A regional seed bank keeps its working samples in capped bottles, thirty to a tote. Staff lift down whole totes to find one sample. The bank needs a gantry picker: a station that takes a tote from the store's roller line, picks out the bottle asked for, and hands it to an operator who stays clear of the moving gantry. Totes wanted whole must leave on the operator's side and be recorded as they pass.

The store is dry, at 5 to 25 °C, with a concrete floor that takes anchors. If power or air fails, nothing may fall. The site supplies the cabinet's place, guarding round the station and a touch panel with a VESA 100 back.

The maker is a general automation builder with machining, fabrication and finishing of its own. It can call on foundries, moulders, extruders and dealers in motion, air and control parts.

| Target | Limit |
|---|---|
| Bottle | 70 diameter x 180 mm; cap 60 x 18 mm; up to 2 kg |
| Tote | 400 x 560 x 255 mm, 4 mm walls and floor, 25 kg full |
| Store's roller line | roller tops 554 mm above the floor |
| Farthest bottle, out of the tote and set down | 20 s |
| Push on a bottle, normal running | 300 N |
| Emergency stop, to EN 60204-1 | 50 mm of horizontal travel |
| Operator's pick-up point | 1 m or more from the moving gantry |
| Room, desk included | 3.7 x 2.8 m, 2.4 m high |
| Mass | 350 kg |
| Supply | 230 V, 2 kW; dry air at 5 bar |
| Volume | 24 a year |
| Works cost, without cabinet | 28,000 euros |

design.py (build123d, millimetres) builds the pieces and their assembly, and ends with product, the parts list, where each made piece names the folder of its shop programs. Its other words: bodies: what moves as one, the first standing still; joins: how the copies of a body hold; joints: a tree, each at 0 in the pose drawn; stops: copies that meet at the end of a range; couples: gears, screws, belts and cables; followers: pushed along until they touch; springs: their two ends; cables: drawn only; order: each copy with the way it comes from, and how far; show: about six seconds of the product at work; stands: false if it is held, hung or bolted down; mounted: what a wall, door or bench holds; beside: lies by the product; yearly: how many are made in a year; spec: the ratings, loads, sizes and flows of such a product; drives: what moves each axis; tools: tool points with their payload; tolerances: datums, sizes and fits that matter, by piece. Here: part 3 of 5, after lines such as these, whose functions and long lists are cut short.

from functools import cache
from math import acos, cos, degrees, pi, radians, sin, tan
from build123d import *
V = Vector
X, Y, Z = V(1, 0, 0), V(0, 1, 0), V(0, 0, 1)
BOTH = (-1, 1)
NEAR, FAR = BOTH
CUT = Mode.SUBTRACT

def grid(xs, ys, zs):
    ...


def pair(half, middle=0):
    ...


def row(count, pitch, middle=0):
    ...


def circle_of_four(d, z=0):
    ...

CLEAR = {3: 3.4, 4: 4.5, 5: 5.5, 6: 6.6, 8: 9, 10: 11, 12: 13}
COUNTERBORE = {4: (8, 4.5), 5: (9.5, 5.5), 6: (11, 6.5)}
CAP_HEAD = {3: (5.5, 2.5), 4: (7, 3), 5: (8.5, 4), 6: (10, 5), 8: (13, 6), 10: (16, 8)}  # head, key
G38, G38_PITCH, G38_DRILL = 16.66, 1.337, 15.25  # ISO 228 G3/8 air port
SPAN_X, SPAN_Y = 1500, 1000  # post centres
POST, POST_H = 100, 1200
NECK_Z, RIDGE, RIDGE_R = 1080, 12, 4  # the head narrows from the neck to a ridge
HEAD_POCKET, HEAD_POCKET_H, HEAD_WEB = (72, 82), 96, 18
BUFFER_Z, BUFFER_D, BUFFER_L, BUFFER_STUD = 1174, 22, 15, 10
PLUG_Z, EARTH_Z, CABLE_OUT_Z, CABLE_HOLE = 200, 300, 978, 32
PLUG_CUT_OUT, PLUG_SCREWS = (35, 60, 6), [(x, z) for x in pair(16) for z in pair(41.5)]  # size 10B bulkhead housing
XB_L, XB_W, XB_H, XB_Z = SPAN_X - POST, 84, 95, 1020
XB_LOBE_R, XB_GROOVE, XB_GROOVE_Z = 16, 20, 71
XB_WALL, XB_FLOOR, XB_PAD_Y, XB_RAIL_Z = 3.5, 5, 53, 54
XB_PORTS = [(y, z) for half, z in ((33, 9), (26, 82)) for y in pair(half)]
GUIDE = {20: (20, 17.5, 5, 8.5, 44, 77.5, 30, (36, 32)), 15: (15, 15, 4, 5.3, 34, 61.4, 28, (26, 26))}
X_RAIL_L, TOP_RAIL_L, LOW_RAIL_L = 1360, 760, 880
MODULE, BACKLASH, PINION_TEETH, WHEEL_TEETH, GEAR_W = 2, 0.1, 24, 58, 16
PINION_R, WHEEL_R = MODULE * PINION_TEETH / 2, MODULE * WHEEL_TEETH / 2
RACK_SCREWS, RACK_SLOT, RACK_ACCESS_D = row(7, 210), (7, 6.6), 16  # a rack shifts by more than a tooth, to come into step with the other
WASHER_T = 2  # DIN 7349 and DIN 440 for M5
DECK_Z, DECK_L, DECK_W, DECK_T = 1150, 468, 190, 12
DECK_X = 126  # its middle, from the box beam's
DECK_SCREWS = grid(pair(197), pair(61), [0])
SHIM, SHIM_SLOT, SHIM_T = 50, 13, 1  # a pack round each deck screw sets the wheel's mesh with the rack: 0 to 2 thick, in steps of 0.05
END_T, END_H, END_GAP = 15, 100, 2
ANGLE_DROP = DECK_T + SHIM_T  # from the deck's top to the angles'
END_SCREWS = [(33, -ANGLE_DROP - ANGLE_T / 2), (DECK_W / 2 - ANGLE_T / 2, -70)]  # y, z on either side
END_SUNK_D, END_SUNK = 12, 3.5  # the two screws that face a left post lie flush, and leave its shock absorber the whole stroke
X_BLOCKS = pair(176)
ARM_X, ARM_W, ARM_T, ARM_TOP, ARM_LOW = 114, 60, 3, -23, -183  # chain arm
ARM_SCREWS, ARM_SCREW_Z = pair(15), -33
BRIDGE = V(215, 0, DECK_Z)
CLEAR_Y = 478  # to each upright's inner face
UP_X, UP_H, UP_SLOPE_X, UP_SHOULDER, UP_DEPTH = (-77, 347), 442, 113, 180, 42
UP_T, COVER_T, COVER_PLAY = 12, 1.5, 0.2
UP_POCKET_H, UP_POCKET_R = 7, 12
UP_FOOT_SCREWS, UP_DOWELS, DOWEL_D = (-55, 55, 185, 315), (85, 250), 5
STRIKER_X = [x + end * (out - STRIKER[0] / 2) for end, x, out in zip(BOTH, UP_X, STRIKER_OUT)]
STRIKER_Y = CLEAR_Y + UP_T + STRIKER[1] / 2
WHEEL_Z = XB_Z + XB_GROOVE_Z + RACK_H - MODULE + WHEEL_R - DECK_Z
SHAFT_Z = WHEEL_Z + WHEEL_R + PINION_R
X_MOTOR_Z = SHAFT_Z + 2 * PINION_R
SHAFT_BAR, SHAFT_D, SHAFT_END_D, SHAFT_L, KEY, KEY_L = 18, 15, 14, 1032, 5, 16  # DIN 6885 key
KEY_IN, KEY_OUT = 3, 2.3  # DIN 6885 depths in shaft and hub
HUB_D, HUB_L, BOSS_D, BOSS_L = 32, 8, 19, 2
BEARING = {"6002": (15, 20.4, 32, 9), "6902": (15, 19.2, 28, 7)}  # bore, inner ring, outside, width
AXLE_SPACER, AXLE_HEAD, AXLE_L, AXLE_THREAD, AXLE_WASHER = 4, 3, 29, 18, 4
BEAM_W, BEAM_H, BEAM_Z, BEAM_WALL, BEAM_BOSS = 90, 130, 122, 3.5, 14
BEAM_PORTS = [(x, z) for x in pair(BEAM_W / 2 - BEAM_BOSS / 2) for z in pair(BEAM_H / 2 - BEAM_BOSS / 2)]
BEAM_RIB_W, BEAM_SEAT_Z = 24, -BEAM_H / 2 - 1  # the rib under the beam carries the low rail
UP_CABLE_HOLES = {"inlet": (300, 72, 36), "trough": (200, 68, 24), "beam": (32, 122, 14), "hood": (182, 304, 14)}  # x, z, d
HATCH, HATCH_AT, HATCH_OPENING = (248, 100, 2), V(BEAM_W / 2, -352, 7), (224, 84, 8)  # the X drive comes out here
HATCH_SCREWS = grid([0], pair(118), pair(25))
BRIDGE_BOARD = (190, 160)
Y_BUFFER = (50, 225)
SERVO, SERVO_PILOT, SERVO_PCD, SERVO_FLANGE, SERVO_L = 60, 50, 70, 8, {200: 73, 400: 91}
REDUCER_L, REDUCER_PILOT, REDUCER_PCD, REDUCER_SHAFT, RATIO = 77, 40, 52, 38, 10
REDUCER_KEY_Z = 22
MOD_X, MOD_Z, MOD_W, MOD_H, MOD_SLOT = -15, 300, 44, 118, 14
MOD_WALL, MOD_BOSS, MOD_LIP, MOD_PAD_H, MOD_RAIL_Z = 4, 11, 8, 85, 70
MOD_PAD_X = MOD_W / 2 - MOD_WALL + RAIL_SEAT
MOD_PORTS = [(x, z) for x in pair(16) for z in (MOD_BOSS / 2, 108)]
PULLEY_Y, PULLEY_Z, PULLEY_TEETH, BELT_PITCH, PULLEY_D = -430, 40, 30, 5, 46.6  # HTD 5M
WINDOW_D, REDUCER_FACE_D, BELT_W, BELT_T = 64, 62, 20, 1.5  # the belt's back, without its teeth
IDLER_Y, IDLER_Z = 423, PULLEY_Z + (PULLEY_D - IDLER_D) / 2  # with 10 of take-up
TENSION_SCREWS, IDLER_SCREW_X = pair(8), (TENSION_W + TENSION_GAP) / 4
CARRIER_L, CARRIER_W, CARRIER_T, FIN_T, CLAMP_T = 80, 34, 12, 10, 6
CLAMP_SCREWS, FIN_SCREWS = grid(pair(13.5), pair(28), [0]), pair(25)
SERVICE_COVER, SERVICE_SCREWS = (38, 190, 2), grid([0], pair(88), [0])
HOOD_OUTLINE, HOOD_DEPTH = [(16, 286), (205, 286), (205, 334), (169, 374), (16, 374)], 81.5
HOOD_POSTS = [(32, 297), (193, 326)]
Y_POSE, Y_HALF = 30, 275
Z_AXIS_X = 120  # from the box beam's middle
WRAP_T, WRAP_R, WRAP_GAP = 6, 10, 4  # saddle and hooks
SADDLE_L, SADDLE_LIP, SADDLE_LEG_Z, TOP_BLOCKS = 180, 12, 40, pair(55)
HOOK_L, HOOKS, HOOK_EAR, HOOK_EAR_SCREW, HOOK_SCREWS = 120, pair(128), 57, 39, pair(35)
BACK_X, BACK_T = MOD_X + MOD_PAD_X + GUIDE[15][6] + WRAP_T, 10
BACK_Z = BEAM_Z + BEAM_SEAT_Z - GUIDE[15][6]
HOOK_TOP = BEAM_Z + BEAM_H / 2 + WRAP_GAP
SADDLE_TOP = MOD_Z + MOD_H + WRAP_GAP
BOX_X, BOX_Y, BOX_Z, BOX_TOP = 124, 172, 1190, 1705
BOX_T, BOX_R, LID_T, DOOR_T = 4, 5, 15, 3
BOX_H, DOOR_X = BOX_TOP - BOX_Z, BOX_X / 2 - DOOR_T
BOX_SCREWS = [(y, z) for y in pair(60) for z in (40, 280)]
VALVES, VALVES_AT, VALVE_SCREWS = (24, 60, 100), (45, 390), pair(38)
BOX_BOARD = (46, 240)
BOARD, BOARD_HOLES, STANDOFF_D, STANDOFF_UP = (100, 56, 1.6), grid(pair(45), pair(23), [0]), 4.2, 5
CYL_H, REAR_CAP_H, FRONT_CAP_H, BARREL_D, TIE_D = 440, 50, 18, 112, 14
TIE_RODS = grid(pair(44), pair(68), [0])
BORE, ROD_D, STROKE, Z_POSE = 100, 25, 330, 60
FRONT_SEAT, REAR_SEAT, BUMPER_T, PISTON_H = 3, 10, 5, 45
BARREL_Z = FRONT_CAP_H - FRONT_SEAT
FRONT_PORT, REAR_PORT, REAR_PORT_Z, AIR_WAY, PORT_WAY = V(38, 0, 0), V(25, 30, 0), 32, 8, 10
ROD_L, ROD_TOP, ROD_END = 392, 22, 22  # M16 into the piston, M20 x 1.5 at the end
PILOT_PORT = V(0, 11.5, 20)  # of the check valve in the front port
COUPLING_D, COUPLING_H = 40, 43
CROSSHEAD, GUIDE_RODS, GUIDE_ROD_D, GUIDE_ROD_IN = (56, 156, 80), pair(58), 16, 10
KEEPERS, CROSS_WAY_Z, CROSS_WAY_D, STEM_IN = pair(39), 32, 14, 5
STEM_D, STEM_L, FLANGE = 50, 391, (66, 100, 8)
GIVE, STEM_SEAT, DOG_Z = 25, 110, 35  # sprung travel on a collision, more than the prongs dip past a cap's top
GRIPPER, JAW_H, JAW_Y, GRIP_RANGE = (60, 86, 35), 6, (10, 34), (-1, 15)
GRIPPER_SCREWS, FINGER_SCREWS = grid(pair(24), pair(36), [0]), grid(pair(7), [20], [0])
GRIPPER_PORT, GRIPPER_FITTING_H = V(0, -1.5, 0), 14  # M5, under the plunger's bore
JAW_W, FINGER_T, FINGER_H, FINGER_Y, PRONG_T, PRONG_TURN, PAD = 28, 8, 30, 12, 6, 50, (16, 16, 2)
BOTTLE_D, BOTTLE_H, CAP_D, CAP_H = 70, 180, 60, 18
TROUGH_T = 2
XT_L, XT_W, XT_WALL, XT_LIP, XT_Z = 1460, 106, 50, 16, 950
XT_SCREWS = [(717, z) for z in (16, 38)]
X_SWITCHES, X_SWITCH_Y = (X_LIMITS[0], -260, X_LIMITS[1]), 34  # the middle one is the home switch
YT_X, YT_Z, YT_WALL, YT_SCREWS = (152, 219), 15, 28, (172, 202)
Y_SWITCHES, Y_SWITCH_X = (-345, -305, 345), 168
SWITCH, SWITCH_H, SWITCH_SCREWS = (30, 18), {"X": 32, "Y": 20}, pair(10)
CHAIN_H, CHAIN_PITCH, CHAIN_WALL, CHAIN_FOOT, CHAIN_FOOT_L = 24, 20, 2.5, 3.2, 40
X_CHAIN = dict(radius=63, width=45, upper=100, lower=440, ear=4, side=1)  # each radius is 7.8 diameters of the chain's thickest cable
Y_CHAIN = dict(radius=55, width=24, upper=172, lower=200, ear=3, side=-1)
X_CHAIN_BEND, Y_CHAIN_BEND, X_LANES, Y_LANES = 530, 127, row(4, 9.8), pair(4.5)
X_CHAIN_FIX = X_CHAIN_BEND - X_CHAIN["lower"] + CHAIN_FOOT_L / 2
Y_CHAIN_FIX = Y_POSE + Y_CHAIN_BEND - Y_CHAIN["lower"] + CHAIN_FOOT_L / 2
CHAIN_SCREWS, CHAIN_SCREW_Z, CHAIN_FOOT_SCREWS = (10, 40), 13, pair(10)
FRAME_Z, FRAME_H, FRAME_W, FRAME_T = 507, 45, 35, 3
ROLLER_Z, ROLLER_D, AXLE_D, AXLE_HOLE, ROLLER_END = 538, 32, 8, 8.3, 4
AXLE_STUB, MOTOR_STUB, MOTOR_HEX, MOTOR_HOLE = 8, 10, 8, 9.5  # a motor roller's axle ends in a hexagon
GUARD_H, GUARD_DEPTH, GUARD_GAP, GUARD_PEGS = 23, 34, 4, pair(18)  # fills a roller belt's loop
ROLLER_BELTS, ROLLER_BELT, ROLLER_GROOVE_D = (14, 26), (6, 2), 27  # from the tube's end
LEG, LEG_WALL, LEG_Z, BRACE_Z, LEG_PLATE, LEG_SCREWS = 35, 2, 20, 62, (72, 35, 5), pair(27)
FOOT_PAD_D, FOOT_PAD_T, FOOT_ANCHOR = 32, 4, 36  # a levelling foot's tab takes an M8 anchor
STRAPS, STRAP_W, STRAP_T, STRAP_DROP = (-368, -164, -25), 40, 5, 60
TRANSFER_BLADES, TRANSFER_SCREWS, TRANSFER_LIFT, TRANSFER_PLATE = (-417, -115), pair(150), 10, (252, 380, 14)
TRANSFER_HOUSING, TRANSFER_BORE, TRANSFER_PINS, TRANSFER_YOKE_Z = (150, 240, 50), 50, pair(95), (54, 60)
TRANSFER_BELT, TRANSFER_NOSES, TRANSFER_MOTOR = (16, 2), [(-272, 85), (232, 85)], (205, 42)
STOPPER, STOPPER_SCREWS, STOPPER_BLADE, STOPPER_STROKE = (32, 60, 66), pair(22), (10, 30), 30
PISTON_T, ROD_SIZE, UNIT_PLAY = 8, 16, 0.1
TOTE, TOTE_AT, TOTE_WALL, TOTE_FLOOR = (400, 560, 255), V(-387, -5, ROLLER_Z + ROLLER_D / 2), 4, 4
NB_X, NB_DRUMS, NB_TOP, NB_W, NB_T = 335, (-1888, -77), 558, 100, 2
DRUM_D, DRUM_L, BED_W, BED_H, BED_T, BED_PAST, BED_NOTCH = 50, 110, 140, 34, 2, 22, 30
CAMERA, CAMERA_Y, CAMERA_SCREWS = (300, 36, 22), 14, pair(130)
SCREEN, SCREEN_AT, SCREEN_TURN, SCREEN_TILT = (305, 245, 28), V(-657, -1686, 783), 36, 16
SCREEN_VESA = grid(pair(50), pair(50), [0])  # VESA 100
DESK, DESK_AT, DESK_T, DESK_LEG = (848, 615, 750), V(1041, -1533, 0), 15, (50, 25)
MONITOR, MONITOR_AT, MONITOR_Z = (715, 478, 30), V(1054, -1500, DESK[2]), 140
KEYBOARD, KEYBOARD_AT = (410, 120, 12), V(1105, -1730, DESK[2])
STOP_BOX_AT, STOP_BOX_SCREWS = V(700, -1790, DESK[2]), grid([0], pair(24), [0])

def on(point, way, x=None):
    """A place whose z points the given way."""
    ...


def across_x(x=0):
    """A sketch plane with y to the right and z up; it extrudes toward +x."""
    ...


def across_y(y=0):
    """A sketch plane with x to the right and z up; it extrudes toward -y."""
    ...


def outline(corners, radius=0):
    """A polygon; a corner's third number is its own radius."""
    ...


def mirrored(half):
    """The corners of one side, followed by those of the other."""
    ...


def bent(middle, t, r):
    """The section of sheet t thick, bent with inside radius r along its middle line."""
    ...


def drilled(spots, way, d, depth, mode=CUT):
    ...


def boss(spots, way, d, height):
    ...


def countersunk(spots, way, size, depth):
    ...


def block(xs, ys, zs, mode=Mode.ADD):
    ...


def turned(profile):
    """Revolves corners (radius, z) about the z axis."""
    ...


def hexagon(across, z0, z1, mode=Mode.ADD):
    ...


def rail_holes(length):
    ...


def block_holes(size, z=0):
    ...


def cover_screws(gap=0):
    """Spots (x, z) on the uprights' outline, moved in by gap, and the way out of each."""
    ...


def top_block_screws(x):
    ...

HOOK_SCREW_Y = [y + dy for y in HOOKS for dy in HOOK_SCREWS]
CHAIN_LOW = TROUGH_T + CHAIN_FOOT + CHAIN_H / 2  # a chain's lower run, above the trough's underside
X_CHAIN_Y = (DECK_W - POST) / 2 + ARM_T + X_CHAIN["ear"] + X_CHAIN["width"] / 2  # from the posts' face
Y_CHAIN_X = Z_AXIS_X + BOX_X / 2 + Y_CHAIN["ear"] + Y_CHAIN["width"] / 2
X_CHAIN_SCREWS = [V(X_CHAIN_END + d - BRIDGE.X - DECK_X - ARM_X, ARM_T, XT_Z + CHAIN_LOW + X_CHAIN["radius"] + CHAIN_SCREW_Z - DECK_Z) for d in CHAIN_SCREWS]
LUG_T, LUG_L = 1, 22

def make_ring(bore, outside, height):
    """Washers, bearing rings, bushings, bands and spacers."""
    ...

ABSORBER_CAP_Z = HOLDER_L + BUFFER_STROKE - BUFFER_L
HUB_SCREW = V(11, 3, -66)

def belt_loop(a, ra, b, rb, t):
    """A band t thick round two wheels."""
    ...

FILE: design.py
@cache
def make_belt_clamp():
    with BuildPart() as plate:
        block(pair(CARRIER_W / 2), pair(CARRIER_L / 2), (-CLAMP_T, 0))
        drilled(grid([-BELT_W / 2], row(15, BELT_PITCH), [-0.5]), X, 3.2, BELT_W)
        drilled(CLAMP_SCREWS, -Z, CLEAR[4], CLAMP_T)
    return plate.part


@cache
def make_hood_post():
    with BuildPart() as spacer:
        hexagon(8, 0, HOOD_DEPTH - COVER_T)
        boss([V()], -Z, 5, 8)
        drilled([Z * (HOOD_DEPTH - COVER_T)], -Z, 5, 12)
    return spacer.part


@cache
def make_air_fitting(elbow):
    """The rear port's elbow, or the straight check valve of the front port with its pilot's socket."""
    with BuildPart() as fitting:
        boss([V()], -Z, G38, 9)
        hexagon(19, 0, 7)
        boss([Z * 7], Z, 16, 17)
        if elbow:
            boss([Z * 15], X, 14, 26)
            drilled([Z * 15], X, 8, 26)
        else:
            boss([PILOT_PORT], -Y, 7, 6)
            drilled([PILOT_PORT], -Y, 4, 4)
        drilled([Z * -9], Z, 8, 28 if elbow else 33)
    return fitting.part


@cache
def make_gripper_fitting():
    with BuildPart() as fitting:
        boss([V()], -Z, 5, 4)
        boss([V()], Z, 8, GRIPPER_FITTING_H)
        drilled([Z * GRIPPER_FITTING_H], -Z, 4, 10)
        hexagon(2.5, -4, GRIPPER_FITTING_H - 10, CUT)
    return fitting.part


@cache
def make_reed_switch():
    """Round a tie rod; its head lies toward +x, at the barrel."""
    with BuildPart() as switch:
        boss([Z * -6], Z, TIE_D + 6, 12)
        block((0, TIE_RODS[0].length - BARREL_D / 2 - 0.3), pair(4), pair(6))
        block((14, TIE_RODS[0].length - BARREL_D / 2 - 0.3), pair(4), pair(14))
        Hole(TIE_D / 2)
    return switch.part


@cache
def make_coupling():
    with BuildPart() as joint:
        boss([V()], Z, COUPLING_D, 24)
        hexagon(27, 24, COUPLING_H)
        boss([V()], -Z, 16, 16)
        drilled([Z * COUPLING_H], -Z, 20, ROD_END + 3)
    return joint.part


@cache
def make_valves():
    """Its back lies at x = 0."""
    depth, width, height = VALVES
    with BuildPart() as manifold:
        block((-10, 0), pair(width / 2), pair(height / 2))
        for y in row(3, 19):
            block((-depth, -10), pair(9, y), pair(height / 2 - 6))
        drilled(grid([0], [0], VALVE_SCREWS), -X, 4, 9)
    return manifold.part


JAW_IN, JAW_PIN, JAW_PIN_Y, JAW_PINION_R = 10, 6, 22, 5  # the jaws run inside the gripper's body; its pistons push their pins


@cache
def make_gripper_body():
    length, width, height = GRIPPER
    with BuildPart() as body:
        with BuildSketch():
            RectangleRounded(length, width, 3)
        extrude(amount=-height)
        extrude(across_y() * jaw_section(0.05), width, both=True, mode=CUT)
        for s in BOTH:
            block(pair(JAW_PIN / 2 + 0.1), (s * (JAW_PIN_Y - JAW_PIN / 2 + GRIP_RANGE[0]), s * (JAW_PIN_Y + JAW_PIN / 2 + GRIP_RANGE[1])),
                  (JAW_IN - height, JAW_IN + JAW_PIN + 0.5 - height), CUT)
        drilled([Z * (JAW_IN - height)], Z, 4.05, 8)
        drilled([Z * (JAW_IN + 8 - height)], Z, 7, 2.1)
        drilled([*GRIPPER_SCREWS, GRIPPER_PORT], -Z, 5, 10)
    return body.part


def jaw_section(play):
    low, w = -GRIPPER[2], JAW_W / 2 + play
    return outline(mirrored([(w, low - JAW_H), (w, low + 4 - play), (w + 3, low + 4 - play), (w + 3, low + JAW_IN + play)]))


@cache
def make_gripper_jaw():
    low = -GRIPPER[2]
    with BuildPart() as jaw:
        extrude(across_y(JAW_Y[1]) * jaw_section(0), JAW_Y[1] - JAW_Y[0])
        block((JAW_PINION_R + 0.1, JAW_PINION_R + 6), (-GRIP_RANGE[1], JAW_Y[0]), (low + 2, low + JAW_IN))  # its rack
        block((-JAW_PINION_R, -JAW_PINION_R - 6.1), (JAW_Y[0], GRIP_RANGE[1] - 2 * GRIP_RANGE[0] + 0.2), (low + 1.9, low + JAW_IN), CUT)  # room for the other's
        block(pair(JAW_PIN / 2), pair(JAW_PIN / 2, JAW_PIN_Y), (low + JAW_IN, low + JAW_IN + JAW_PIN))
        drilled([p + Z * (low - JAW_H) for p in FINGER_SCREWS], Z, 4, 10)
    return jaw.part


@cache
def make_gripper_pinion():
    low = JAW_IN - GRIPPER[2]
    with BuildPart() as pinion:
        turned([(0, low - 8), (JAW_PINION_R, low - 8), (JAW_PINION_R, low), (2, low), (2, low + 8.05), (3.4, low + 8.05), (3.4, low + 10), (0, low + 10)])
    return pinion.part


SENSOR_SUNK = 4


@cache
def make_sensor(length, width, height, screws, size):
    with BuildPart() as sensor:
        with BuildSketch():
            RectangleRounded(length, width, 2)
        extrude(amount=height)
        drilled(grid(screws, [0], [0]), Z, CLEAR[size], height)
        drilled(grid(screws, [0], [height]), -Z, CAP_HEAD[size][0] + 0.5, SENSOR_SUNK)
    return sensor.part


@cache
def make_chain(radius, width, upper, lower, ear, side):
    """The bend lies round the y axis and both runs go toward +x."""
    outer, inner, bars = radius + CHAIN_H / 2, radius - CHAIN_H / 2, round(pi * radius / CHAIN_PITCH)
    with BuildPart() as chain:
        with BuildSketch(across_y()):
            Circle(outer)
            Circle(inner, mode=CUT)
            Rectangle(2 * outer, 2 * outer, align=(Align.MIN, Align.CENTER), mode=CUT)
            for z, run in ((radius, upper), (-radius, lower)):
                with Locations((0, z)):
                    Rectangle(run, CHAIN_H, align=(Align.MIN, Align.CENTER))
        extrude(amount=width / 2, both=True)
        with BuildSketch(across_y()):
            with Locations((lower, 0)):
                SlotCenterToCenter(2 * lower, 2 * (outer - CHAIN_WALL))
                SlotCenterToCenter(2 * lower, 2 * (inner + CHAIN_WALL), mode=CUT)
            with Locations(*[(x, z) for z, run in ((radius, upper), (-radius, lower)) for x in range(CHAIN_PITCH // 2, run - 5, CHAIN_PITCH)]):
                Rectangle(CHAIN_PITCH / 2, CHAIN_H + 2)  # between the cross bars
            with PolarLocations(radius, bars, 90 + 90 / bars, 180):
                Rectangle(CHAIN_H + 2, CHAIN_PITCH / 2)
        extrude(amount=width / 2 - CHAIN_WALL, both=True, mode=CUT)
        block((upper - 50, upper), (side * (width / 2 - CHAIN_WALL), side * (width / 2 + ear)), (CHAIN_SCREW_Z - 7, outer))  # end bracket
        drilled([V(upper - d, side * (width / 2 + ear), CHAIN_SCREW_Z) for d in CHAIN_SCREWS], Y * -side, CLEAR[4], ear + CHAIN_WALL)
    return chain.part


@cache
def make_chain_foot(width):
    with BuildPart() as foot:
        block(pair(CHAIN_FOOT_L / 2), pair(width / 2 + 1.7), (0, 10))
        block(pair(CHAIN_FOOT_L / 2), pair(width / 2 + 0.2), (CHAIN_FOOT - 0.2, 10), CUT)
        countersunk(grid(CHAIN_FOOT_SCREWS, [0], [CHAIN_FOOT - 0.2]), -Z, 4, CHAIN_FOOT)
    return foot.part


@cache
def make_main_plug():
    with BuildPart() as housing:
        with BuildSketch():
            RectangleRounded(43, 93, 4)
        extrude(amount=4)
        with BuildSketch():
            RectangleRounded(43, 72, 5)
        extrude(amount=29)
        block(pair(18), pair(32), (16, 29), CUT)
        drilled([V(x, y, 0) for x, y in PLUG_SCREWS], Z, CLEAR[4], 4)
    return housing.part


def roller_grooves(width):
    return [width / 2 - ROLLER_END - d for d in ROLLER_BELTS]


@cache
def make_roller_tube(width):
    r, end, g, w = ROLLER_D / 2, width / 2 - ROLLER_END, ROLLER_GROOVE_D / 2, ROLLER_BELT[0] / 2 + 0.3
    grooves = [c for z in roller_grooves(width)[::-1] for c in ((r, z - w), (g, z - w), (g, z + w), (r, z + w))]
    with BuildPart() as tube:
        turned([(AXLE_D / 2 + 0.05, -end), (r, -end), *grooves, (r, end), (AXLE_D / 2 + 0.05, end)])
    return tube.part


@cache
def make_roller_axle(width, motor=False):
    """A motor's axle is its stator; the lead leaves through the hexagon."""
    r, end = AXLE_D / 2, width / 2
    half = [(r, end - ROLLER_END + 0.1), (7, end - ROLLER_END + 0.1), (7, end), (r, end), (r, end + AXLE_STUB), (0, end + AXLE_STUB)]
    with BuildPart() as axle:
        turned(half + [(x, -z) for x, z in reversed(half)])
        if motor:
            hexagon(MOTOR_HEX, end, end + MOTOR_STUB)
    return axle.part


@cache
def make_finger_guard(pitch):
    """Its back lies on the frame's web at z = 0."""
    with BuildPart() as guard:
        with BuildSketch():
            Rectangle(pitch - ROLLER_D, GUARD_H)
            with Locations(*[(x, 0) for x in pair(pitch / 2)]):
                Circle(ROLLER_D / 2 + GUARD_GAP, mode=CUT)
        extrude(amount=-GUARD_DEPTH)
        boss(grid(GUARD_PEGS, [0], [0]), Z, AXLE_HOLE + 0.04, FRAME_T + 2)
    return guard.part


@cache
def make_roller_belt(pitch):
    with BuildPart() as belt:
        extrude(belt_loop((0, 0), ROLLER_GROOVE_D / 2, (-pitch, 0), ROLLER_GROOVE_D / 2, ROLLER_BELT[1]), ROLLER_BELT[0] / 2, both=True)
    return belt.part


@cache
def make_levelling_foot():
    with BuildPart() as foot:
        turned([(0, FOOT_PAD_T), (FOOT_PAD_D / 2 - 2, FOOT_PAD_T), (5, 2 * FOOT_PAD_T), (5, LEG_Z), (0, LEG_Z)])
        with BuildSketch():
            SlotCenterPoint((FOOT_ANCHOR / 2, 0), (FOOT_ANCHOR, 0), FOOT_PAD_D)
        extrude(amount=FOOT_PAD_T)
        drilled([X * FOOT_ANCHOR], Z, CLEAR[8], FOOT_PAD_T)
        extrude(Plane.XY.offset(LEG_Z - 4) * outline(mirrored([(LEG / 2, -LEG / 2), (LEG / 2, LEG / 2)]), 2 * LEG_WALL), 4)
        extrude(Plane.XY.offset(LEG_Z) * outline(mirrored([(LEG / 2 - LEG_WALL, LEG_WALL - LEG / 2), (LEG / 2 - LEG_WALL, LEG / 2 - LEG_WALL)]), LEG_WALL), 20)
    return foot.part


TRANSFER_X = sum(TRANSFER_BLADES) / 2


@cache
def make_transfer():
    """Its base, with the lift's cylinder, two guides and the valve."""
    length, width, t = TRANSFER_PLATE
    middle = V(TRANSFER_X, 0, t)
    with BuildPart() as base:
        block(pair(length / 2, TRANSFER_X), pair(width / 2), (0, t))
        block(pair(TRANSFER_HOUSING[0] / 2, TRANSFER_X), pair(TRANSFER_HOUSING[1] / 2), (t, TRANSFER_HOUSING[2]))
        block(pair(35, TRANSFER_X), pair(15, TRANSFER_SCREWS[1]), (t, t + 26))  # valve
        drilled([middle], Z, TRANSFER_BORE + UNIT_PLAY, PISTON_T + TRANSFER_LIFT)
        drilled([middle + Y * y for y in (0, *TRANSFER_PINS)], Z, ROD_SIZE + UNIT_PLAY, TRANSFER_HOUSING[2])
        drilled(grid(STRAPS[:2], TRANSFER_SCREWS, [0]), Z, 6, 12)
    return base.part


@cache
def make_transfer_lift():
    """Piston, yoke, the two belt beds and the motor roller's axle. The pulleys in the beds' noses are left off."""
    bed, floor, (near, top), (far, _) = TRANSFER_BELT[0] / 2 + 1, TRANSFER_PLATE[2], *TRANSFER_NOSES
    with BuildPart() as lift:
        boss([V(TRANSFER_X, 0, floor)], Z, TRANSFER_BORE, PISTON_T)
        boss([V(TRANSFER_X, y, floor + 2) for y in (0, *TRANSFER_PINS)], Z, ROD_SIZE, TRANSFER_YOKE_Z[0] - floor)
        block((TRANSFER_BLADES[0] + bed, TRANSFER_BLADES[1] - bed), pair(TRANSFER_HOUSING[1] / 2), TRANSFER_YOKE_Z)
        for x, out in zip(TRANSFER_BLADES, BOTH):
            block((x - out * bed, x - out * (bed + 6)), pair(TRANSFER_HOUSING[1] / 2), (TRANSFER_YOKE_Z[0], top + 10))
            block((x + out * bed, x + out * (bed + 4)), pair(15, TRANSFER_MOTOR[0]), (TRANSFER_MOTOR[1] - 12, top + 10))
            with BuildSketch(across_x(x)):
                SlotCenterPoint(((near + far) / 2, top), (far, top), ROLLER_D)
            extrude(amount=bed, both=True)
        boss([V(TRANSFER_BLADES[0] - bed, *TRANSFER_MOTOR)], X, AXLE_D, TRANSFER_BLADES[1] - TRANSFER_BLADES[0] + 2 * bed)
    return lift.part


TRANSFER_ROLLER_L = TRANSFER_BLADES[1] - TRANSFER_BLADES[0] + TRANSFER_BELT[0] + 2 - 2 * UNIT_PLAY


def make_transfer_roller():
    return make_ring(AXLE_D + UNIT_PLAY, ROLLER_D, TRANSFER_ROLLER_L)


@cache
def make_transfer_belt():
    width, t = TRANSFER_BELT
    wheels = outline([*TRANSFER_NOSES, TRANSFER_MOTOR])
    with BuildPart() as belt:
        with BuildSketch(across_x()):
            offset(wheels, ROLLER_D / 2 + t, mode=Mode.ADD)
            offset(wheels, ROLLER_D / 2, mode=CUT)
        extrude(amount=width / 2, both=True)
    return belt.part


STOPPER_PISTON_Z = STOPPER[2] - 12 - PISTON_T  # raised


@cache
def make_stopper():
    length, width, height = STOPPER
    x, y = ((size + UNIT_PLAY) / 2 for size in STOPPER_BLADE)
    with BuildPart() as cylinder:
        with BuildSketch():
            RectangleRounded(length, width, 6)
        extrude(amount=height)
        block(pair(x + 3), pair(y + 3), (STOPPER_PISTON_Z - STOPPER_STROKE, STOPPER_PISTON_Z + PISTON_T), CUT)
        block(pair(x), pair(y), (STOPPER_PISTON_Z, height), CUT)
        drilled(grid([0], STOPPER_SCREWS, [0]), Z, 6, 12)
    return cylinder.part


@cache
def make_stopper_blade():
    x, y = (size / 2 for size in STOPPER_BLADE)
    with BuildPart() as blade:
        block(pair(x + 3), pair(y + 3), (STOPPER_PISTON_Z, STOPPER_PISTON_Z + PISTON_T))
        block(pair(x), pair(y), (STOPPER_PISTON_Z, TOTE_AT.Z + 22 - FRAME_Z + STRAP_DROP))
    return blade.part


@cache
def make_tote():
    with BuildPart() as tote:
        with BuildSketch():
            RectangleRounded(*TOTE[:2], 12)
        extrude(amount=TOTE[2])
        with BuildSketch(Plane.XY.offset(TOTE_FLOOR)):
            RectangleRounded(TOTE[0] - 2 * TOTE_WALL, TOTE[1] - 2 * TOTE_WALL, 12 - TOTE_WALL)
        extrude(amount=TOTE[2], mode=CUT)
    return tote.part


@cache
def make_bottle():
    r, neck = BOTTLE_D / 2, CAP_D / 2 - 2
    with BuildPart() as bottle:
        turned([(0, 0), (r, 0, 6), (r, BOTTLE_H - CAP_H - 12), (neck, BOTTLE_H - CAP_H - 4), (neck, BOTTLE_H - 2), (neck - 1, BOTTLE_H - 2),
                (neck - 1, BOTTLE_H - CAP_H - 4), (r - 1, BOTTLE_H - CAP_H - 12), (r - 1, 1, 5), (0, 1)])
    return bottle.part


@cache
def make_bottle_cap():
    r = CAP_D / 2
    with BuildPart() as cap:
        turned([(0, BOTTLE_H), (r, BOTTLE_H, 1), (r, BOTTLE_H - CAP_H), (r - 2, BOTTLE_H - CAP_H), (r - 2, BOTTLE_H - 2), (0, BOTTLE_H - 2)])
    return cap.part


@cache
def make_drum_shell():
    return make_ring(12.1, DRUM_D, DRUM_L)


@cache
def make_drum_axle():
    end = (BED_W - DRUM_L) / 2 - BED_T
    with BuildPart() as axle:
        turned([(0, -end), (9, -end), (9, -0.1), (6, -0.1), (6, DRUM_L + 0.1), (9, DRUM_L + 0.1), (9, DRUM_L + end), (0, DRUM_L + end)])
        drilled([Z * -end], Z, 6, 12)
        drilled([Z * (DRUM_L + end)], -Z, 6, 12)
    return axle.part


@cache
def make_narrow_belt():
    with BuildPart() as belt:
        extrude(across_x() * belt_loop((NB_DRUMS[0], 0), DRUM_D / 2, (NB_DRUMS[1], 0), DRUM_D / 2, NB_T), NB_W / 2, both=True)
    return belt.part


@cache
def make_camera():
    length, width, height = CAMERA
    with BuildPart() as bar:
        with BuildSketch():
            RectangleRounded(length, width, 4)
        extrude(amount=-height)
        drilled([Z * -height], Z, 20, 3)  # lens
        for x in pair(68):
            block(pair(48, x), pair(11), (-height, 1 - height), CUT)  # fill lights
        drilled(grid(CAMERA_SCREWS, [0], [0]), -Z, CLEAR[5], height)
    return bar.part


def display_case(width, height, depth, bezel):
    """The picture faces +z, at z = 0."""
    extrude(outline(mirrored([(width / 2, -height / 2), (width / 2, height / 2)]), 8), -depth)
    block(pair(width / 2 - bezel), pair(height / 2 - bezel), (-3, 0), CUT)


@cache
def make_display_glass(width, height, bezel):
    with BuildPart() as glass:
        block(pair(width / 2 - bezel - 1.2), pair(height / 2 - bezel - 1.2), (-3, -0.5))
    return glass.part


SCREEN_BEZEL, MONITOR_BEZEL = 8, 20


@cache
def make_screen():
    with BuildPart() as case:
        display_case(*SCREEN, SCREEN_BEZEL)
        drilled([p - Z * SCREEN[2] for p in SCREEN_VESA], Z, 4, 8)
    return case.part


@cache
def make_monitor():
    width, height, depth = MONITOR
    desk = -height / 2 - MONITOR_Z
    with BuildPart() as case:
        display_case(width, height, depth, MONITOR_BEZEL)
        stand = bent([(0, -depth - 4), (desk + 90, -depth - 4), (desk + 90, -110), (desk + 4, -110), (desk + 4, 76)], 8, 24)
        extrude(across_x() * stand, 150, both=True)
    return case.part


@cache
def make_keyboard():
    length, width, height = KEYBOARD
    with BuildPart() as keyboard:
        with BuildSketch():
            RectangleRounded(length, width, 4)
        extrude(amount=height)
        with BuildSketch(Plane.XY.offset(height)):
            with GridLocations(19, 19, 20, 5):
                Rectangle(16, 16)
        extrude(amount=4)
    return keyboard.part


@cache
def make_desk():
    length, width, height = DESK
    with BuildPart() as desk:
        block(pair(length / 2), pair(width / 2), (height - DESK_T, height))
        for x in pair(length / 2 - 18 - DESK_LEG[0] / 2):
            block(pair(DESK_LEG[0] / 2, x), pair(width / 2 - 6), (0, height - DESK_T))
            block(pair(DESK_LEG[0] / 2, x), pair(width / 2 - 6 - DESK_LEG[1]), (DESK_LEG[1], height - DESK_T - DESK_LEG[1]), CUT)
        drilled([STOP_BOX_AT - DESK_AT + p for p in STOP_BOX_SCREWS], -Z, CLEAR[4], DESK_T)
    return desk.part


@cache
def make_stop_box():
    with BuildPart() as box:
        with BuildSketch():
            RectangleRounded(68, 68, 6)
        extrude(amount=52)
        drilled([Z * 52], -Z, 22, 20)
        drilled(STOP_BOX_SCREWS, Z, 4, 12)
    return box.part


@cache
def make_stop_button():
    with BuildPart() as button:
        turned([(0, 32), (11, 32), (11, 66), (20, 66), (20, 80, 6), (0, 80)])
    return button.part


@cache
def make_lead_plug():
    """An M12 plug, lying along y."""
    with BuildPart() as plug:
        boss([V(0, -22, 7.5)], Y, 15, 18)
        boss([V(0, -4, 7.5)], Y, 13, 26)
    return plug.part


# ================================================================ where every copy goes, in the order of assembly
KINDS = {"cap": ("Cap screw", "ISO4762"), "button": ("Button screw", "ISO7380"), "sunk": ("Countersunk screw", "ISO10642"), "set": ("Set screw", "ISO4026")}
PLACES, SCREWS, BODIES, JOINS = {}, {}, {"frame": []}, []
# Every thread on the bridge that has no lock nut is put together with medium threadlocker: screws, dogs, buffers,
# piston rod, coupling and the tie rods' nuts.


def copies(name, body, *places):
    """Places copies of a piece on a body, and gives their names."""
    placed = PLACES.setdefault(name, [])
    names = [f"{name}-{len(placed) + k + 1}" for k in range(len(places))]
    placed += places
    BODIES.setdefault(body, []).extend(names)
    return names


def put(names, way=Z, travel=100):
    return [{"put": names, "from": list(way), "travel": travel}]


def group(name, steps, way=Z, travel=100):
    return [{"group": name, "steps": steps}, *put(["@" + name], way, travel)]


def fit(name, body, places, way=Z, travel=100, join=None, to=None):
    """One step: new copies come from the given way, and may be joined to one copy or each to its own."""
    names = copies(name, body, *places)
    if join:
        JOINS.extend([new, old, join] for new, old in zip(names, to * len(names) if len(to) == 1 else to))
    return put(names, way, travel)


def last(name, count=1):
    return [f"{name}-{k + 1}" for k in range(len(PLACES[name]))][-count:]


def screws(kind, size, length, body, spots, way, place=Location(), travel=None):
    """Screws whose heads bear at the spots and whose tips point the given way, both as seen from the place."""
    name = f"{KINDS[kind][0]} M{size}x{length}"
    SCREWS[name] = (KINDS[kind][1], size, length)
    return fit(name, body, [place * on(p, -way) for p in spots], heading(place, -way), travel or length + 30)


def bolts(kind, size, length, grip, body, spots, way, place=Location(), travel=None):
    """Screws through a grip, each with a lock nut."""
    return screws(kind, size, length, body, spots, way, place, travel) + fit(
        f"Lock nut M{size}", body, [place * on(p + way * grip, way) for p in spots], heading(place, way), length - grip + 3)


def rivet_nuts(size, body, spots, way, walls, place=Location()):
    return fit(f"Rivet nut M{size}", body, [place * on(p, -way) for p in spots], heading(place, -way), 30, "crimp", walls)


def heading(place, way):
    return (place * Pos(way)).position - place.position


def bearing(number, place, inner_body, outer_body, travel=40):
    rings = copies(f"Inner ring {number}", inner_body, place) + copies(f"Outer ring {number}", outer_body, place)
    return put(rings, heading(place, Z), travel)


def wound(name, body, *places):
    return [{"put": copies(name, body, *places), "in_place": "wound"}]


# ---------------------------------------------------------------- frame
def beam_place(side):
    return Pos(0, side * SPAN_Y / 2, XB_Z)


def x_beam_steps(side):
    """The rail is pushed against its shoulder as it is screwed down. The far rack's screws are tightened last of all, from below,
    when the bridge stands square and its wheel has pulled the rack into step."""
    beam, floor = beam_place(side), XB_GROOVE_Z - XB_FLOOR - WASHER_T
    rail = beam * on(V(0, XB_PAD_Y, XB_RAIL_Z), Y, X)
    return [*fit("X beam", "frame", [beam]),
            *fit("Rack", "frame", [beam * Pos(Z * XB_GROOVE_Z)]),
            *fit("Washer M5", "frame", [beam * Pos(x, 0, floor) for x in RACK_SCREWS], -Z, 120),
            *screws("cap", 5, 16, "frame", grid(RACK_SCREWS, [0], [floor]), Z, beam, 120),
            *rail_steps("X rail", 20, X_RAIL_L, "frame", rail),
            *[step for x in X_BLOCKS for step in fit("Block 20", "bridge", [rail * Pos(X * (BRIDGE.X + DECK_X + x))], X, XB_L)]]


def rail_steps(name, size, length, body, place):
    """The beam's threads have been drilled through this rail's own holes, so rail and beam stay a pair."""
    _, height, screw, sunk = GUIDE[size][:4]
    return fit(name, body, [place], heading(place, Z)) + screws("cap", screw, 20, body, grid(rail_holes(length), [0], [height - sunk]), -Z, place)


def post_place(end, side):
    return Pos(end * SPAN_X / 2, side * SPAN_Y / 2) * Rot(0, 0, 90 + 90 * end)


ABSORBERS = {(end, side): f"{depth} {hand} absorber" for side, depth in zip(BOTH, ("near", "far")) for end, hand in zip(BOTH, ("left", "right"))}


def holder_place(end, side):
    return post_place(end, side) * on(V(POST / 2, 0, BUFFER_Z), X)


def post_steps(end, side):
    """The shock absorber is screwed in until it stands out by the holder's thread, and locked by the holder; its cap is pushed on last."""
    place, rod = post_place(end, side), ABSORBERS[end, side]
    inward = heading(place, X)
    name = "Post" if side == FAR else "Cable post" if end < 0 else "Trough post"
    holder = holder_place(end, side)
    return [*fit("Foot", "frame", [place]),
            *fit(name, "frame", [place], join="weld", to=last("Foot")),
            *fit("Post head", "frame", [place * Pos(Z * NECK_Z)]),
            *put(copies("Shock absorber", "frame", holder) + copies("Absorber rod", rod, holder), inward),
            *fit("Buffer holder", "frame", [holder], inward),
            *fit("Absorber cap", rod, [holder * Pos(Z * ABSORBER_CAP_Z)], inward, join="press", to=last("Absorber rod"))]


def beam_screw_steps(end, side, post_name, head_name):
    place, ports = post_place(end, side), [V(0, y, XB_Z + z) for y, z in XB_PORTS]
    return [*screws("cap", 8, 40, "frame", [p + X * (POST / 2 - HEAD_WEB) for p in ports], X, place, POST + 40),
            *fit("Hole plug", "frame", [place * on(p - X * POST / 2, -X) for p in ports], X * end, 30, "press", [post_name] * 2 + [head_name] * 2)]


def switch_steps(axis, length, body, places):
    seat_z = SWITCH_H[axis] - SENSOR_SUNK
    spots = [(p * Pos(x, 0, seat_z)).position for p in places for x in SWITCH_SCREWS]
    return fit(f"{axis} switch", body, places) + bolts("cap", 3, length, seat_z + TROUGH_T, body, spots, -Z)


def chain_foot_steps(name, body, place):
    floor = CHAIN_FOOT - 0.2
    return fit(name, body, [place]) + bolts("sunk", 4, 12, floor + TROUGH_T, body, grid(CHAIN_FOOT_SCREWS, [0], [floor]), -Z, place)


X_TROUGH = V(0, (POST - SPAN_Y) / 2, XT_Z)
MAIN_PLUG, EARTH_STUD = (V(-SPAN_X / 2, X_TROUGH.Y, z) for z in (PLUG_Z, EARTH_Z))

def frame_steps():
    """The feet are shimmed level. The far side is anchored last, through its feet, after the bridge has been run along to bring it parallel."""
    steps = []
    for side in BOTH:
        steps += group(f"left post {side}", post_steps(-1, side))
        left = last("Post" if side == FAR else "Cable post") + last("Post head")
        steps += group(f"X beam {side}", x_beam_steps(side), X)
        steps += beam_screw_steps(-1, side, *left)
        steps += group(f"right post {side}", post_steps(1, side), X)
        steps += beam_screw_steps(1, side, *last("Post" if side == FAR else "Trough post"), *last("Post head"))
    trough = [*fit("X trough", "frame", [Pos(X_TROUGH)]),
              *switch_steps("X", 35, "frame", [Pos(X_TROUGH + V(x, X_SWITCH_Y, TROUGH_T)) for x in X_SWITCHES]),
              *chain_foot_steps("X chain foot", "frame", Pos(X_TROUGH + V(X_CHAIN_FIX, X_CHAIN_Y, TROUGH_T)))]
    trough_spots, plug_spots = [X_TROUGH + V(s * x, 0, z) for x, z in XT_SCREWS for s in BOTH], [MAIN_PLUG + V(x, 0, z) for x, z in PLUG_SCREWS]
    return [*steps, *rivet_nuts(6, "frame", trough_spots, -Y, 2 * (last("Cable post") + last("Trough post"))), *group("X trough", trough, Y),
            *screws("button", 6, 16, "frame", [p + Y * TROUGH_T for p in trough_spots], -Y),
            *fit("Post grommet", "frame", [on(V(MAIN_PLUG.X, MAIN_PLUG.Y, CABLE_OUT_Z), Y)], Y, 30, "snap", last("Cable post")),
            *rivet_nuts(4, "frame", plug_spots, -Y, last("Cable post")), *fit("Main plug", "frame", [on(MAIN_PLUG, Y, X)], Y),
            *screws("cap", 4, 16, "frame", [p + Y * 4 for p in plug_spots], -Y),
            *rivet_nuts(6, "frame", [EARTH_STUD], -Y, last("Cable post")), *fit("Earth lug", "frame", [on(EARTH_STUD, Y, X)], Y),
            *screws("button", 6, 16, "frame", [EARTH_STUD + Y * LUG_T], -Y)]


# ---------------------------------------------------------------- bridge
B = Pos(BRIDGE)
MODULE_AT = BRIDGE + V(MOD_X, 0, MOD_Z)
IDLER = MODULE_AT + V(0, IDLER_Y, IDLER_Z)
X_DRIVE = B * on(V(0, -CLEAR_Y, X_MOTOR_Z), -Y, Z)
Y_DRIVE = on(MODULE_AT + V(MOD_PAD_X, PULLEY_Y, PULLEY_Z), -X, Z)
CARRIAGE = B * Pos(Y * Y_POSE)
ROLLED = degrees(BRIDGE.X / WHEEL_R)  # the wheels have turned so far since the racks' middle
SHAFT_WAY = (-Z).rotate(Axis.Y, 180 / PINION_TEETH - ROLLED * WHEEL_TEETH / PINION_TEETH)
MOTOR_WAY = (-Z).rotate(Axis.Y, ROLLED * WHEEL_TEETH / PINION_TEETH)
X_OUTPUT = B * on(V(0, -CLEAR_Y, X_MOTOR_Z), -Y, MOTOR_WAY)


def outside(side, spots, sunk=0):
    """Spots (x, z) of an upright, on its outer face or sunk into it."""
    return [BRIDGE + V(x, side * (CLEAR_Y + UP_T - sunk), z) for x, z in spots]


def drive_steps(axis, watts, place, output):
    """A reducer with its servo, put together on the bench."""
    motor = place * Pos(Z * -REDUCER_L)
    reducer = copies("Reducer case", "bridge", place) + copies("Reducer output", f"{axis} output", output) + copies("Reducer input", f"{axis} rotor", place)
    servo = copies(f"{axis} servo", "bridge", motor) + copies(f"{axis} rotor", f"{axis} rotor", motor)
    JOINS.append([servo[1], reducer[2], "clamp"])
    return [*put(reducer), *put(servo, heading(place, -Z)),
            *screws("cap", 5, 16, "bridge", circle_of_four(SERVO_PCD, -SERVO_FLANGE), Z, motor, 120),
            *screws("cap", 4, 10, f"{axis} rotor", [HUB_SCREW], -Y, place, 50)]


def key_steps(body, shaft):
    """The place's z runs outward along the shaft, from the reducer's or the upright's inner face."""
    return fit("Key", body, [shaft * on(V(SHAFT_END_D / 2 - KEY_IN, 0, REDUCER_KEY_Z), X, Z)], heading(shaft, X), 12)


def pinion_steps(body, shaft):
    hub = UP_T + BOSS_L + GEAR_W + HUB_L / 2
    return [*key_steps(body, shaft), *fit("Pinion", body, [shaft * Pos(Z * UP_T)], heading(shaft, Z), 50),
            *screws("set", 4, 8, body, [V(0.01 - SHAFT_END_D / 2 - 8, 0, hub)], X, shaft, 14)]


def module_steps():
    """The belt is threaded slack. Its ends are laid in the loose clamp through the opening underneath, and the clamp is then screwed up;
    for a new belt the saddle is unscrewed from the fin and pushed aside."""
    carrier = Pos(MODULE_AT + V(0, Y_POSE, PULLEY_Z + PULLEY_D / 2))
    idler = fit("Tension block", "bridge", [Pos(IDLER)])
    idler += put(copies("Idler pulley", "idler", on(IDLER, X)) + copies("Idler sleeve", "bridge", on(IDLER, X)), Z, 60)
    idler += fit("Idler shaft", "bridge", [on(IDLER, X)], X, 60)
    idler += screws("set", 3, 5, "bridge", [IDLER + V(IDLER_SCREW_X, 0, SHAFT_D / 2 - 0.005 + 5)], -Z)
    rail, cover = on(MODULE_AT + V(MOD_PAD_X, 0, MOD_RAIL_Z), X, Y), Pos(MODULE_AT - Z * SERVICE_COVER[2])
    return [*fit("Module", "bridge", [Pos(MODULE_AT)]),
            *group("Y drive", drive_steps("Y", 200, Y_DRIVE, Y_DRIVE) + key_steps("Y output", Y_DRIVE), X),
            *screws("cap", 5, 16, "bridge", circle_of_four(REDUCER_PCD, COUNTERBORE[5][1]), -Z, Y_DRIVE, 80),
            *fit("Pulley", "Y output", [Y_DRIVE], -X, 70),
            *fit("Pulley washer", "Y output", [Y_DRIVE * Pos(Z * (REDUCER_SHAFT + 0.3))], -X, 40),
            *screws("button", 5, 10, "Y output", [Z * (REDUCER_SHAFT + 0.3 + WASHER_T)], -Z, Y_DRIVE),
            *fit("Belt carrier", "carriage", [carrier], Y, 2 * CLEAR_Y),
            *group("idler", idler, Y),
            *fit("Belt clamp", "carriage", [carrier], -Z),
            *wound("Y belt", "bridge", Pos(MODULE_AT)),
            *screws("cap", 4, 16, "carriage", CLAMP_SCREWS, Z, carrier * Pos(Z * -CLAMP_T), 100),
            *fit("Service cover", "bridge", [cover], -Z, 30), *screws("sunk", 3, 6, "bridge", SERVICE_SCREWS, Z, cover),
            *fit("Window plug", "bridge", [on(MODULE_AT + V(-MOD_W / 2, PULLEY_Y, PULLEY_Z), -X)], -X, 30, "press", last("Module")),
            *rail_steps("Top rail", 15, TOP_RAIL_L, "bridge", rail),
            *[step for y in TOP_BLOCKS for step in fit("Block 15", "carriage", [rail * Pos(X * (Y_POSE + y))], Y, 2 * CLEAR_Y)],
            *fit("Saddle", "carriage", [CARRIAGE], Y, 2 * CLEAR_Y),
            *screws("sunk", 5, 16, "carriage", grid([MOD_X], FIN_SCREWS, [SADDLE_TOP + WRAP_T]), -Z, CARRIAGE)]


def box_beam_steps():
    rail, hatch = B * on(Z * (BEAM_Z + BEAM_SEAT_Z), -Z, Y), B * Pos(HATCH_AT + Z * BEAM_Z)
    return [*fit("Box beam", "bridge", [B * Pos(Z * BEAM_Z)]), *rail_steps("Low rail", 15, LOW_RAIL_L, "bridge", rail),
            *fit("Hatch", "bridge", [hatch], X), *screws("sunk", 3, 6, "bridge", [p + X * HATCH[2] for p in HATCH_SCREWS], -X, hatch),
            *[step for y in HOOKS for step in fit("Block 15", "carriage", [rail * Pos(X * (Y_POSE + y))], Y, 2 * CLEAR_Y)]]


def board_steps(body, length, board, carrier):
    """A junction board on four pressed stand-offs."""
    up = heading(board, Z)
    return [*fit(f"Stand-off M3x{length}", body, [board * Pos(p - Z * length) for p in BOARD_HOLES], -up, 30, "press", carrier),
            *fit("Junction board", body, [board], up),
            *screws("cap", 3, 6, body, [p + Z * BOARD[2] for p in BOARD_HOLES], -Z, board)]


BRIDGE_BOARD_AT = on(outside(NEAR, [BRIDGE_BOARD], UP_POCKET_H - STANDOFF_UP)[0], -Y, X)


def upright_steps(side):
    name = "Near upright" if side == NEAR else "Far upright"
    steps = [*fit(name, "bridge", [B * Pos(Y * side * CLEAR_Y)]),
             *fit("Dowel", "bridge", [B * Pos(x, side * (CLEAR_Y + UP_T / 2), -8) for x in UP_DOWELS], -Z, 30, "press", last(name)),
             *fit("Buffer", "bridge", [on(outside(side, [Y_BUFFER], UP_T)[0], Y * -side)], Y * -side)]
    if side == NEAR:
        for grommet, holes, sunk in (("Inlet", ["inlet"], UP_POCKET_H), ("Trough", ["trough"], UP_POCKET_H), ("Motor", ["beam", "hood"], 0)):
            spots = outside(side, [UP_CABLE_HOLES[key][:2] for key in holes], sunk)
            steps += fit(f"{grommet} grommet", "bridge", [on(p, -Y) for p in spots], -Y, 30, "snap", last(name))
        steps += [*group("X drive", drive_steps("X", 400, X_DRIVE, X_OUTPUT), Y),
                  *screws("cap", 5, 16, "bridge", circle_of_four(REDUCER_PCD, UP_T - COUNTERBORE[5][1]), -Z, X_DRIVE),
                  *fit("Hood post", "bridge", [B * on(V(x, -CLEAR_Y, z), Y) for x, z in HOOD_POSTS], Y),
                  *board_steps("bridge", 10, BRIDGE_BOARD_AT, last(name))]
    return steps


def upright_screws(side, size, length, spots):
    return screws("cap", size, length, "bridge", outside(side, spots, COUNTERBORE[size][1]), Y * -side)


def wheel_steps(side):
    """Wheel, bearings and axle; z runs outward from the upright's outer face. The screw's low head leaves the Y buffer its stroke."""
    body, width = "near wheel" if side == NEAR else "far wheel", BEARING["6902"][3]
    hub = on(outside(side, [(0, WHEEL_Z)])[0], Y * side, (-Z).rotate(Axis.Y, ROLLED))
    steps = fit("Wheel", body, [hub * Pos(Z * (AXLE_SPACER + 2 * width - GEAR_W))])
    for k in range(2):
        steps += bearing("6902", hub * Pos(Z * (AXLE_SPACER + k * width)), "bridge", body)
        JOINS.append([*last("Outer ring 6902"), *last("Wheel"), "press"])
    steps += fit("Wheel axle", "bridge", [hub * Pos(Z * (AXLE_SPACER + 2 * width - AXLE_L))], Y * side, 60)
    steps += fit("Axle spacer", "bridge", [hub], Y * -side, 40)
    return [*group(body, steps, Y * side, 60),
            *fit("Washer M8", "bridge", [hub * Pos(Z * (-UP_T - AXLE_WASHER))], Y * -side, 20),
            *screws("button", 8, 20, "bridge", [Z * (-UP_T - AXLE_WASHER)], Z, hub)]


def deck_place(side):
    return Pos(BRIDGE.X + DECK_X, side * SPAN_Y / 2, DECK_Z)


def deck_steps(side):
    under = lambda xs, y: [BRIDGE + V(x, side * y, -DECK_T) for x in xs]
    return [*fit("Deck", "bridge", [deck_place(side) * (Location() if side == NEAR else Pos(Z * -DECK_T) * Rot(180, 0, 0))], -Z),
            *screws("cap", 6, 25, "bridge", under(UP_FOOT_SCREWS, CLEAR_Y + UP_T / 2), Z),
            *fit("Striker", "bridge", [B * Pos(x, side * STRIKER_Y) for x in STRIKER_X], Y * side),
            *screws("cap", 8, 25, "bridge", under(STRIKER_X, STRIKER_Y), Z)]


def bridge_steps():
    """The box beam's rail is the master. The module's screws are tightened last, each end with the carriage run up to it."""
    beam_ports, module_ports = [(x, BEAM_Z + z) for x, z in BEAM_PORTS], [(MOD_X + x, MOD_Z + z) for x, z in MOD_PORTS]
    steps = [*group("near upright", upright_steps(NEAR)), *group("box beam", box_beam_steps(), Y, 250), *group("module", module_steps(), Y),
             *group("far upright", upright_steps(FAR), Y)]
    for side in BOTH:
        steps += upright_screws(side, 6, 25, beam_ports) + upright_screws(side, 5, 20, module_ports)
    steps += screws("cap", 5, 30, "bridge", outside(FAR, [(MOD_X + x, MOD_Z + IDLER_Z) for x in TENSION_SCREWS]), -Y)
    steps += fit("Cross shaft", "cross shaft", [B * on(Z * SHAFT_Z, Y, SHAFT_WAY)], Y, SHAFT_L + 20)
    for side in BOTH:
        shaft = B * on(V(0, side * CLEAR_Y, SHAFT_Z), Y * side, SHAFT_WAY)
        steps += bearing("6002", shaft * Pos(Z * (UP_T - BEARING["6002"][3])), "cross shaft", "bridge", 60)
        JOINS.append([*last("Inner ring 6002"), *last("Cross shaft"), "press"])
        if side == NEAR:
            JOINS.append([*last("Outer ring 6002"), *last("Near upright"), "press"])
        steps += pinion_steps("cross shaft", shaft) + wheel_steps(side) + deck_steps(side)
    return steps + pinion_steps("X output", X_OUTPUT)


def shim_steps(side, edge, way):
    """The packs on one angle; their slots open toward the beam, so that they draw out sideways."""
    return fit("Shim", "bridge", [deck_place(side) * on(p - Z * ANGLE_DROP, Z, X * -edge) for p in DECK_SCREWS if p.Y * edge > 0], way, SHIM + 20)


def mounting_steps():
    """The bridge is lowered onto the thickest shim packs on the guide angles. With its screws slack, each deck's four packs are then thinned alike
    until the wheel has 0.15 of backlash at the rack's tightest place. The screws are tightened, and the carriages closed."""
    steps = []
    for side in BOTH:
        angle = deck_place(side) * Pos(0, DECK_W / 2, -ANGLE_DROP)
        spots = [V(x + p.X, -COUNTERBORE[5][1], XB_Z + XB_RAIL_Z - DECK_Z + ANGLE_DROP + p.Y) for x in X_BLOCKS for p in block_holes(20)]
        steps += fit("Guide angle", "bridge", [angle], Y) + screws("cap", 5, 12, "bridge", spots, -Y, angle) + shim_steps(side, FAR, Z)
    steps += group("bridge", bridge_steps(), Z, 200)
    for side in BOTH:
        deck = deck_place(side)
        steps += fit("Side angle", "bridge", [deck * Pos(0, -DECK_W / 2, -ANGLE_DROP)], -Y) + shim_steps(side, NEAR, -Y)
        steps += screws("cap", 10, 25, "bridge", DECK_SCREWS, -Z, deck)
        for end in BOTH:
            steps += fit("End plate", "bridge", [deck * Pos(X * end * (DECK_L + END_T) / 2)], Z, 130)
            spots = [V(end * (DECK_L / 2 + END_T) + END_SUNK * (end < 0 and y < POST / 2), s * y, z) for y, z in END_SCREWS for s in BOTH]
            steps += screws("button", 6, 30, "bridge", spots, X * -end, deck)
    return steps


Y_TROUGH = BRIDGE + Z * YT_Z
X_CHAIN_AT = X_TROUGH + V(X_CHAIN_BEND, X_CHAIN_Y, CHAIN_LOW + X_CHAIN["radius"])
Y_CHAIN_AT = Y_TROUGH + V(Y_CHAIN_X, Y_POSE + Y_CHAIN_BEND, CHAIN_LOW + Y_CHAIN["radius"])


def trough_steps():
    trough = [*fit("Y trough", "bridge", [Pos(Y_TROUGH)]),
              *switch_steps("Y", 25, "bridge", [Pos(Y_TROUGH + V(Y_SWITCH_X, y, TROUGH_T)) * Rot(0, 0, 90) for y in Y_SWITCHES]),
              *chain_foot_steps("Y chain foot", "bridge", Pos(Y_TROUGH + V(Y_CHAIN_X, Y_CHAIN_FIX, TROUGH_T)) * Rot(0, 0, 90))]
    steps = group("Y trough", trough, X, 200)
    for side in BOTH:
        steps += screws("button", 5, 10, "bridge", grid(YT_SCREWS, [side * (CLEAR_Y - TROUGH_T)], [YT_WALL - 10]), Y * side, Pos(Y_TROUGH))
    arm, grip = deck_place(NEAR) * Pos(ARM_X, DECK_W / 2), ARM_T + X_CHAIN["ear"] + CHAIN_WALL
    return [*steps, *fit("Chain arm", "bridge", [arm], Y, 200),
            *screws("cap", 5, 12, "bridge", grid(ARM_SCREWS, [ARM_T], [ARM_SCREW_Z]), -Y, arm),
            {"put": copies("X chain", "bridge", on(X_CHAIN_AT, Z, -X)), "in_place": "threaded"},
            *bolts("button", 4, 16, grip, "bridge", [p + Y * (grip - ARM_T) for p in X_CHAIN_SCREWS], -Y, arm, 150)]


def cover_steps():
    near = B * Pos(Y * -CLEAR_Y)
    steps = [*fit("Hood", "bridge", [near], X, 220),
             *screws("button", 5, 10, "bridge", [V(x, HOOD_DEPTH, z) for x, z in HOOD_POSTS], -Y, near)]
    for side, name in ((NEAR, "Near cover"), (FAR, "Far cover")):
        steps += fit(name, "bridge", [B * Pos(Y * side * CLEAR_Y)], Z, UP_H + 20)
        for spot, out in cover_screws():
            steps += screws("button", 4, 10, "bridge", [BRIDGE + spot + Y * side * (CLEAR_Y + UP_T / 2)], -out)
    return steps


# ---------------------------------------------------------------- Y carriage, cylinder and tool
Z_AXIS = V(BRIDGE.X + Z_AXIS_X, Y_POSE, 0)
PISTON_Z = BOX_TOP + BARREL_Z + BUMPER_T + Z_POSE
CROSSHEAD_TOP = PISTON_Z - ROD_L - COUPLING_H
CROSSHEAD_Z = CROSSHEAD_TOP - CROSSHEAD[2]
STEM_Z = CROSSHEAD_Z + STEM_IN - STEM_L
FLANGE_Z = STEM_Z - GIVE - FLANGE[2]
FINGER_Z = FLANGE_Z - GRIPPER[2] - JAW_H
BOTTLE_Z = FINGER_Z - FINGER_H + CAP_H - BOTTLE_H
REAR_CAP_Z = BOX_TOP + CYL_H - REAR_CAP_H
BOX_BOARD_AT = on(Z_AXIS + V(DOOR_X - STANDOFF_UP, BOX_BOARD[0], BOX_Z + BOX_BOARD[1]), -X, -Z)


def up(z):
    """A place on the Z axis."""
    return Pos(Z_AXIS + Z * z)


CHECK_VALVE = up(BOX_TOP) * on(FRONT_PORT, -Z, -X)


def carriage_steps():
    """The hooks' soles are drawn against the back plate's milled foot before their ears are screwed tight."""
    hooks, back = [CARRIAGE * Pos(Y * y) for y in HOOKS], BACK_X + BACK_T
    return [*fit("Hook", "carriage", hooks, -X, 150),
            *screws("cap", 4, 10, "carriage", [p + Y * y for y in HOOKS for p in block_holes(15, BACK_Z - WRAP_T)], Z, CARRIAGE),
            *fit("Back plate", "carriage", [CARRIAGE], X),
            *screws("cap", 4, 16, "carriage", top_block_screws(back - COUNTERBORE[4][1]), -X, CARRIAGE),
            *screws("cap", 6, 16, "carriage", grid([BACK_X - WRAP_T], HOOK_SCREW_Y, [HOOK_TOP + HOOK_EAR_SCREW]), X, CARRIAGE),
            *screws("cap", 5, 20, "carriage", grid([BACK_X + BACK_T / 2], HOOK_SCREW_Y, [BACK_Z - WRAP_T]), Z, CARRIAGE),
            *fit("Box", "carriage", [up(BOX_Z)], X),
            *screws("cap", 6, 12, "carriage", [V(BOX_T - BOX_X / 2, y, z) for y, z in BOX_SCREWS], -X, up(BOX_Z))]


def stretched(name, body, *places):
    """Rings that are stretched or folded into their grooves."""
    return [{"put": copies(name, body, *places), "in_place": "opened"}]
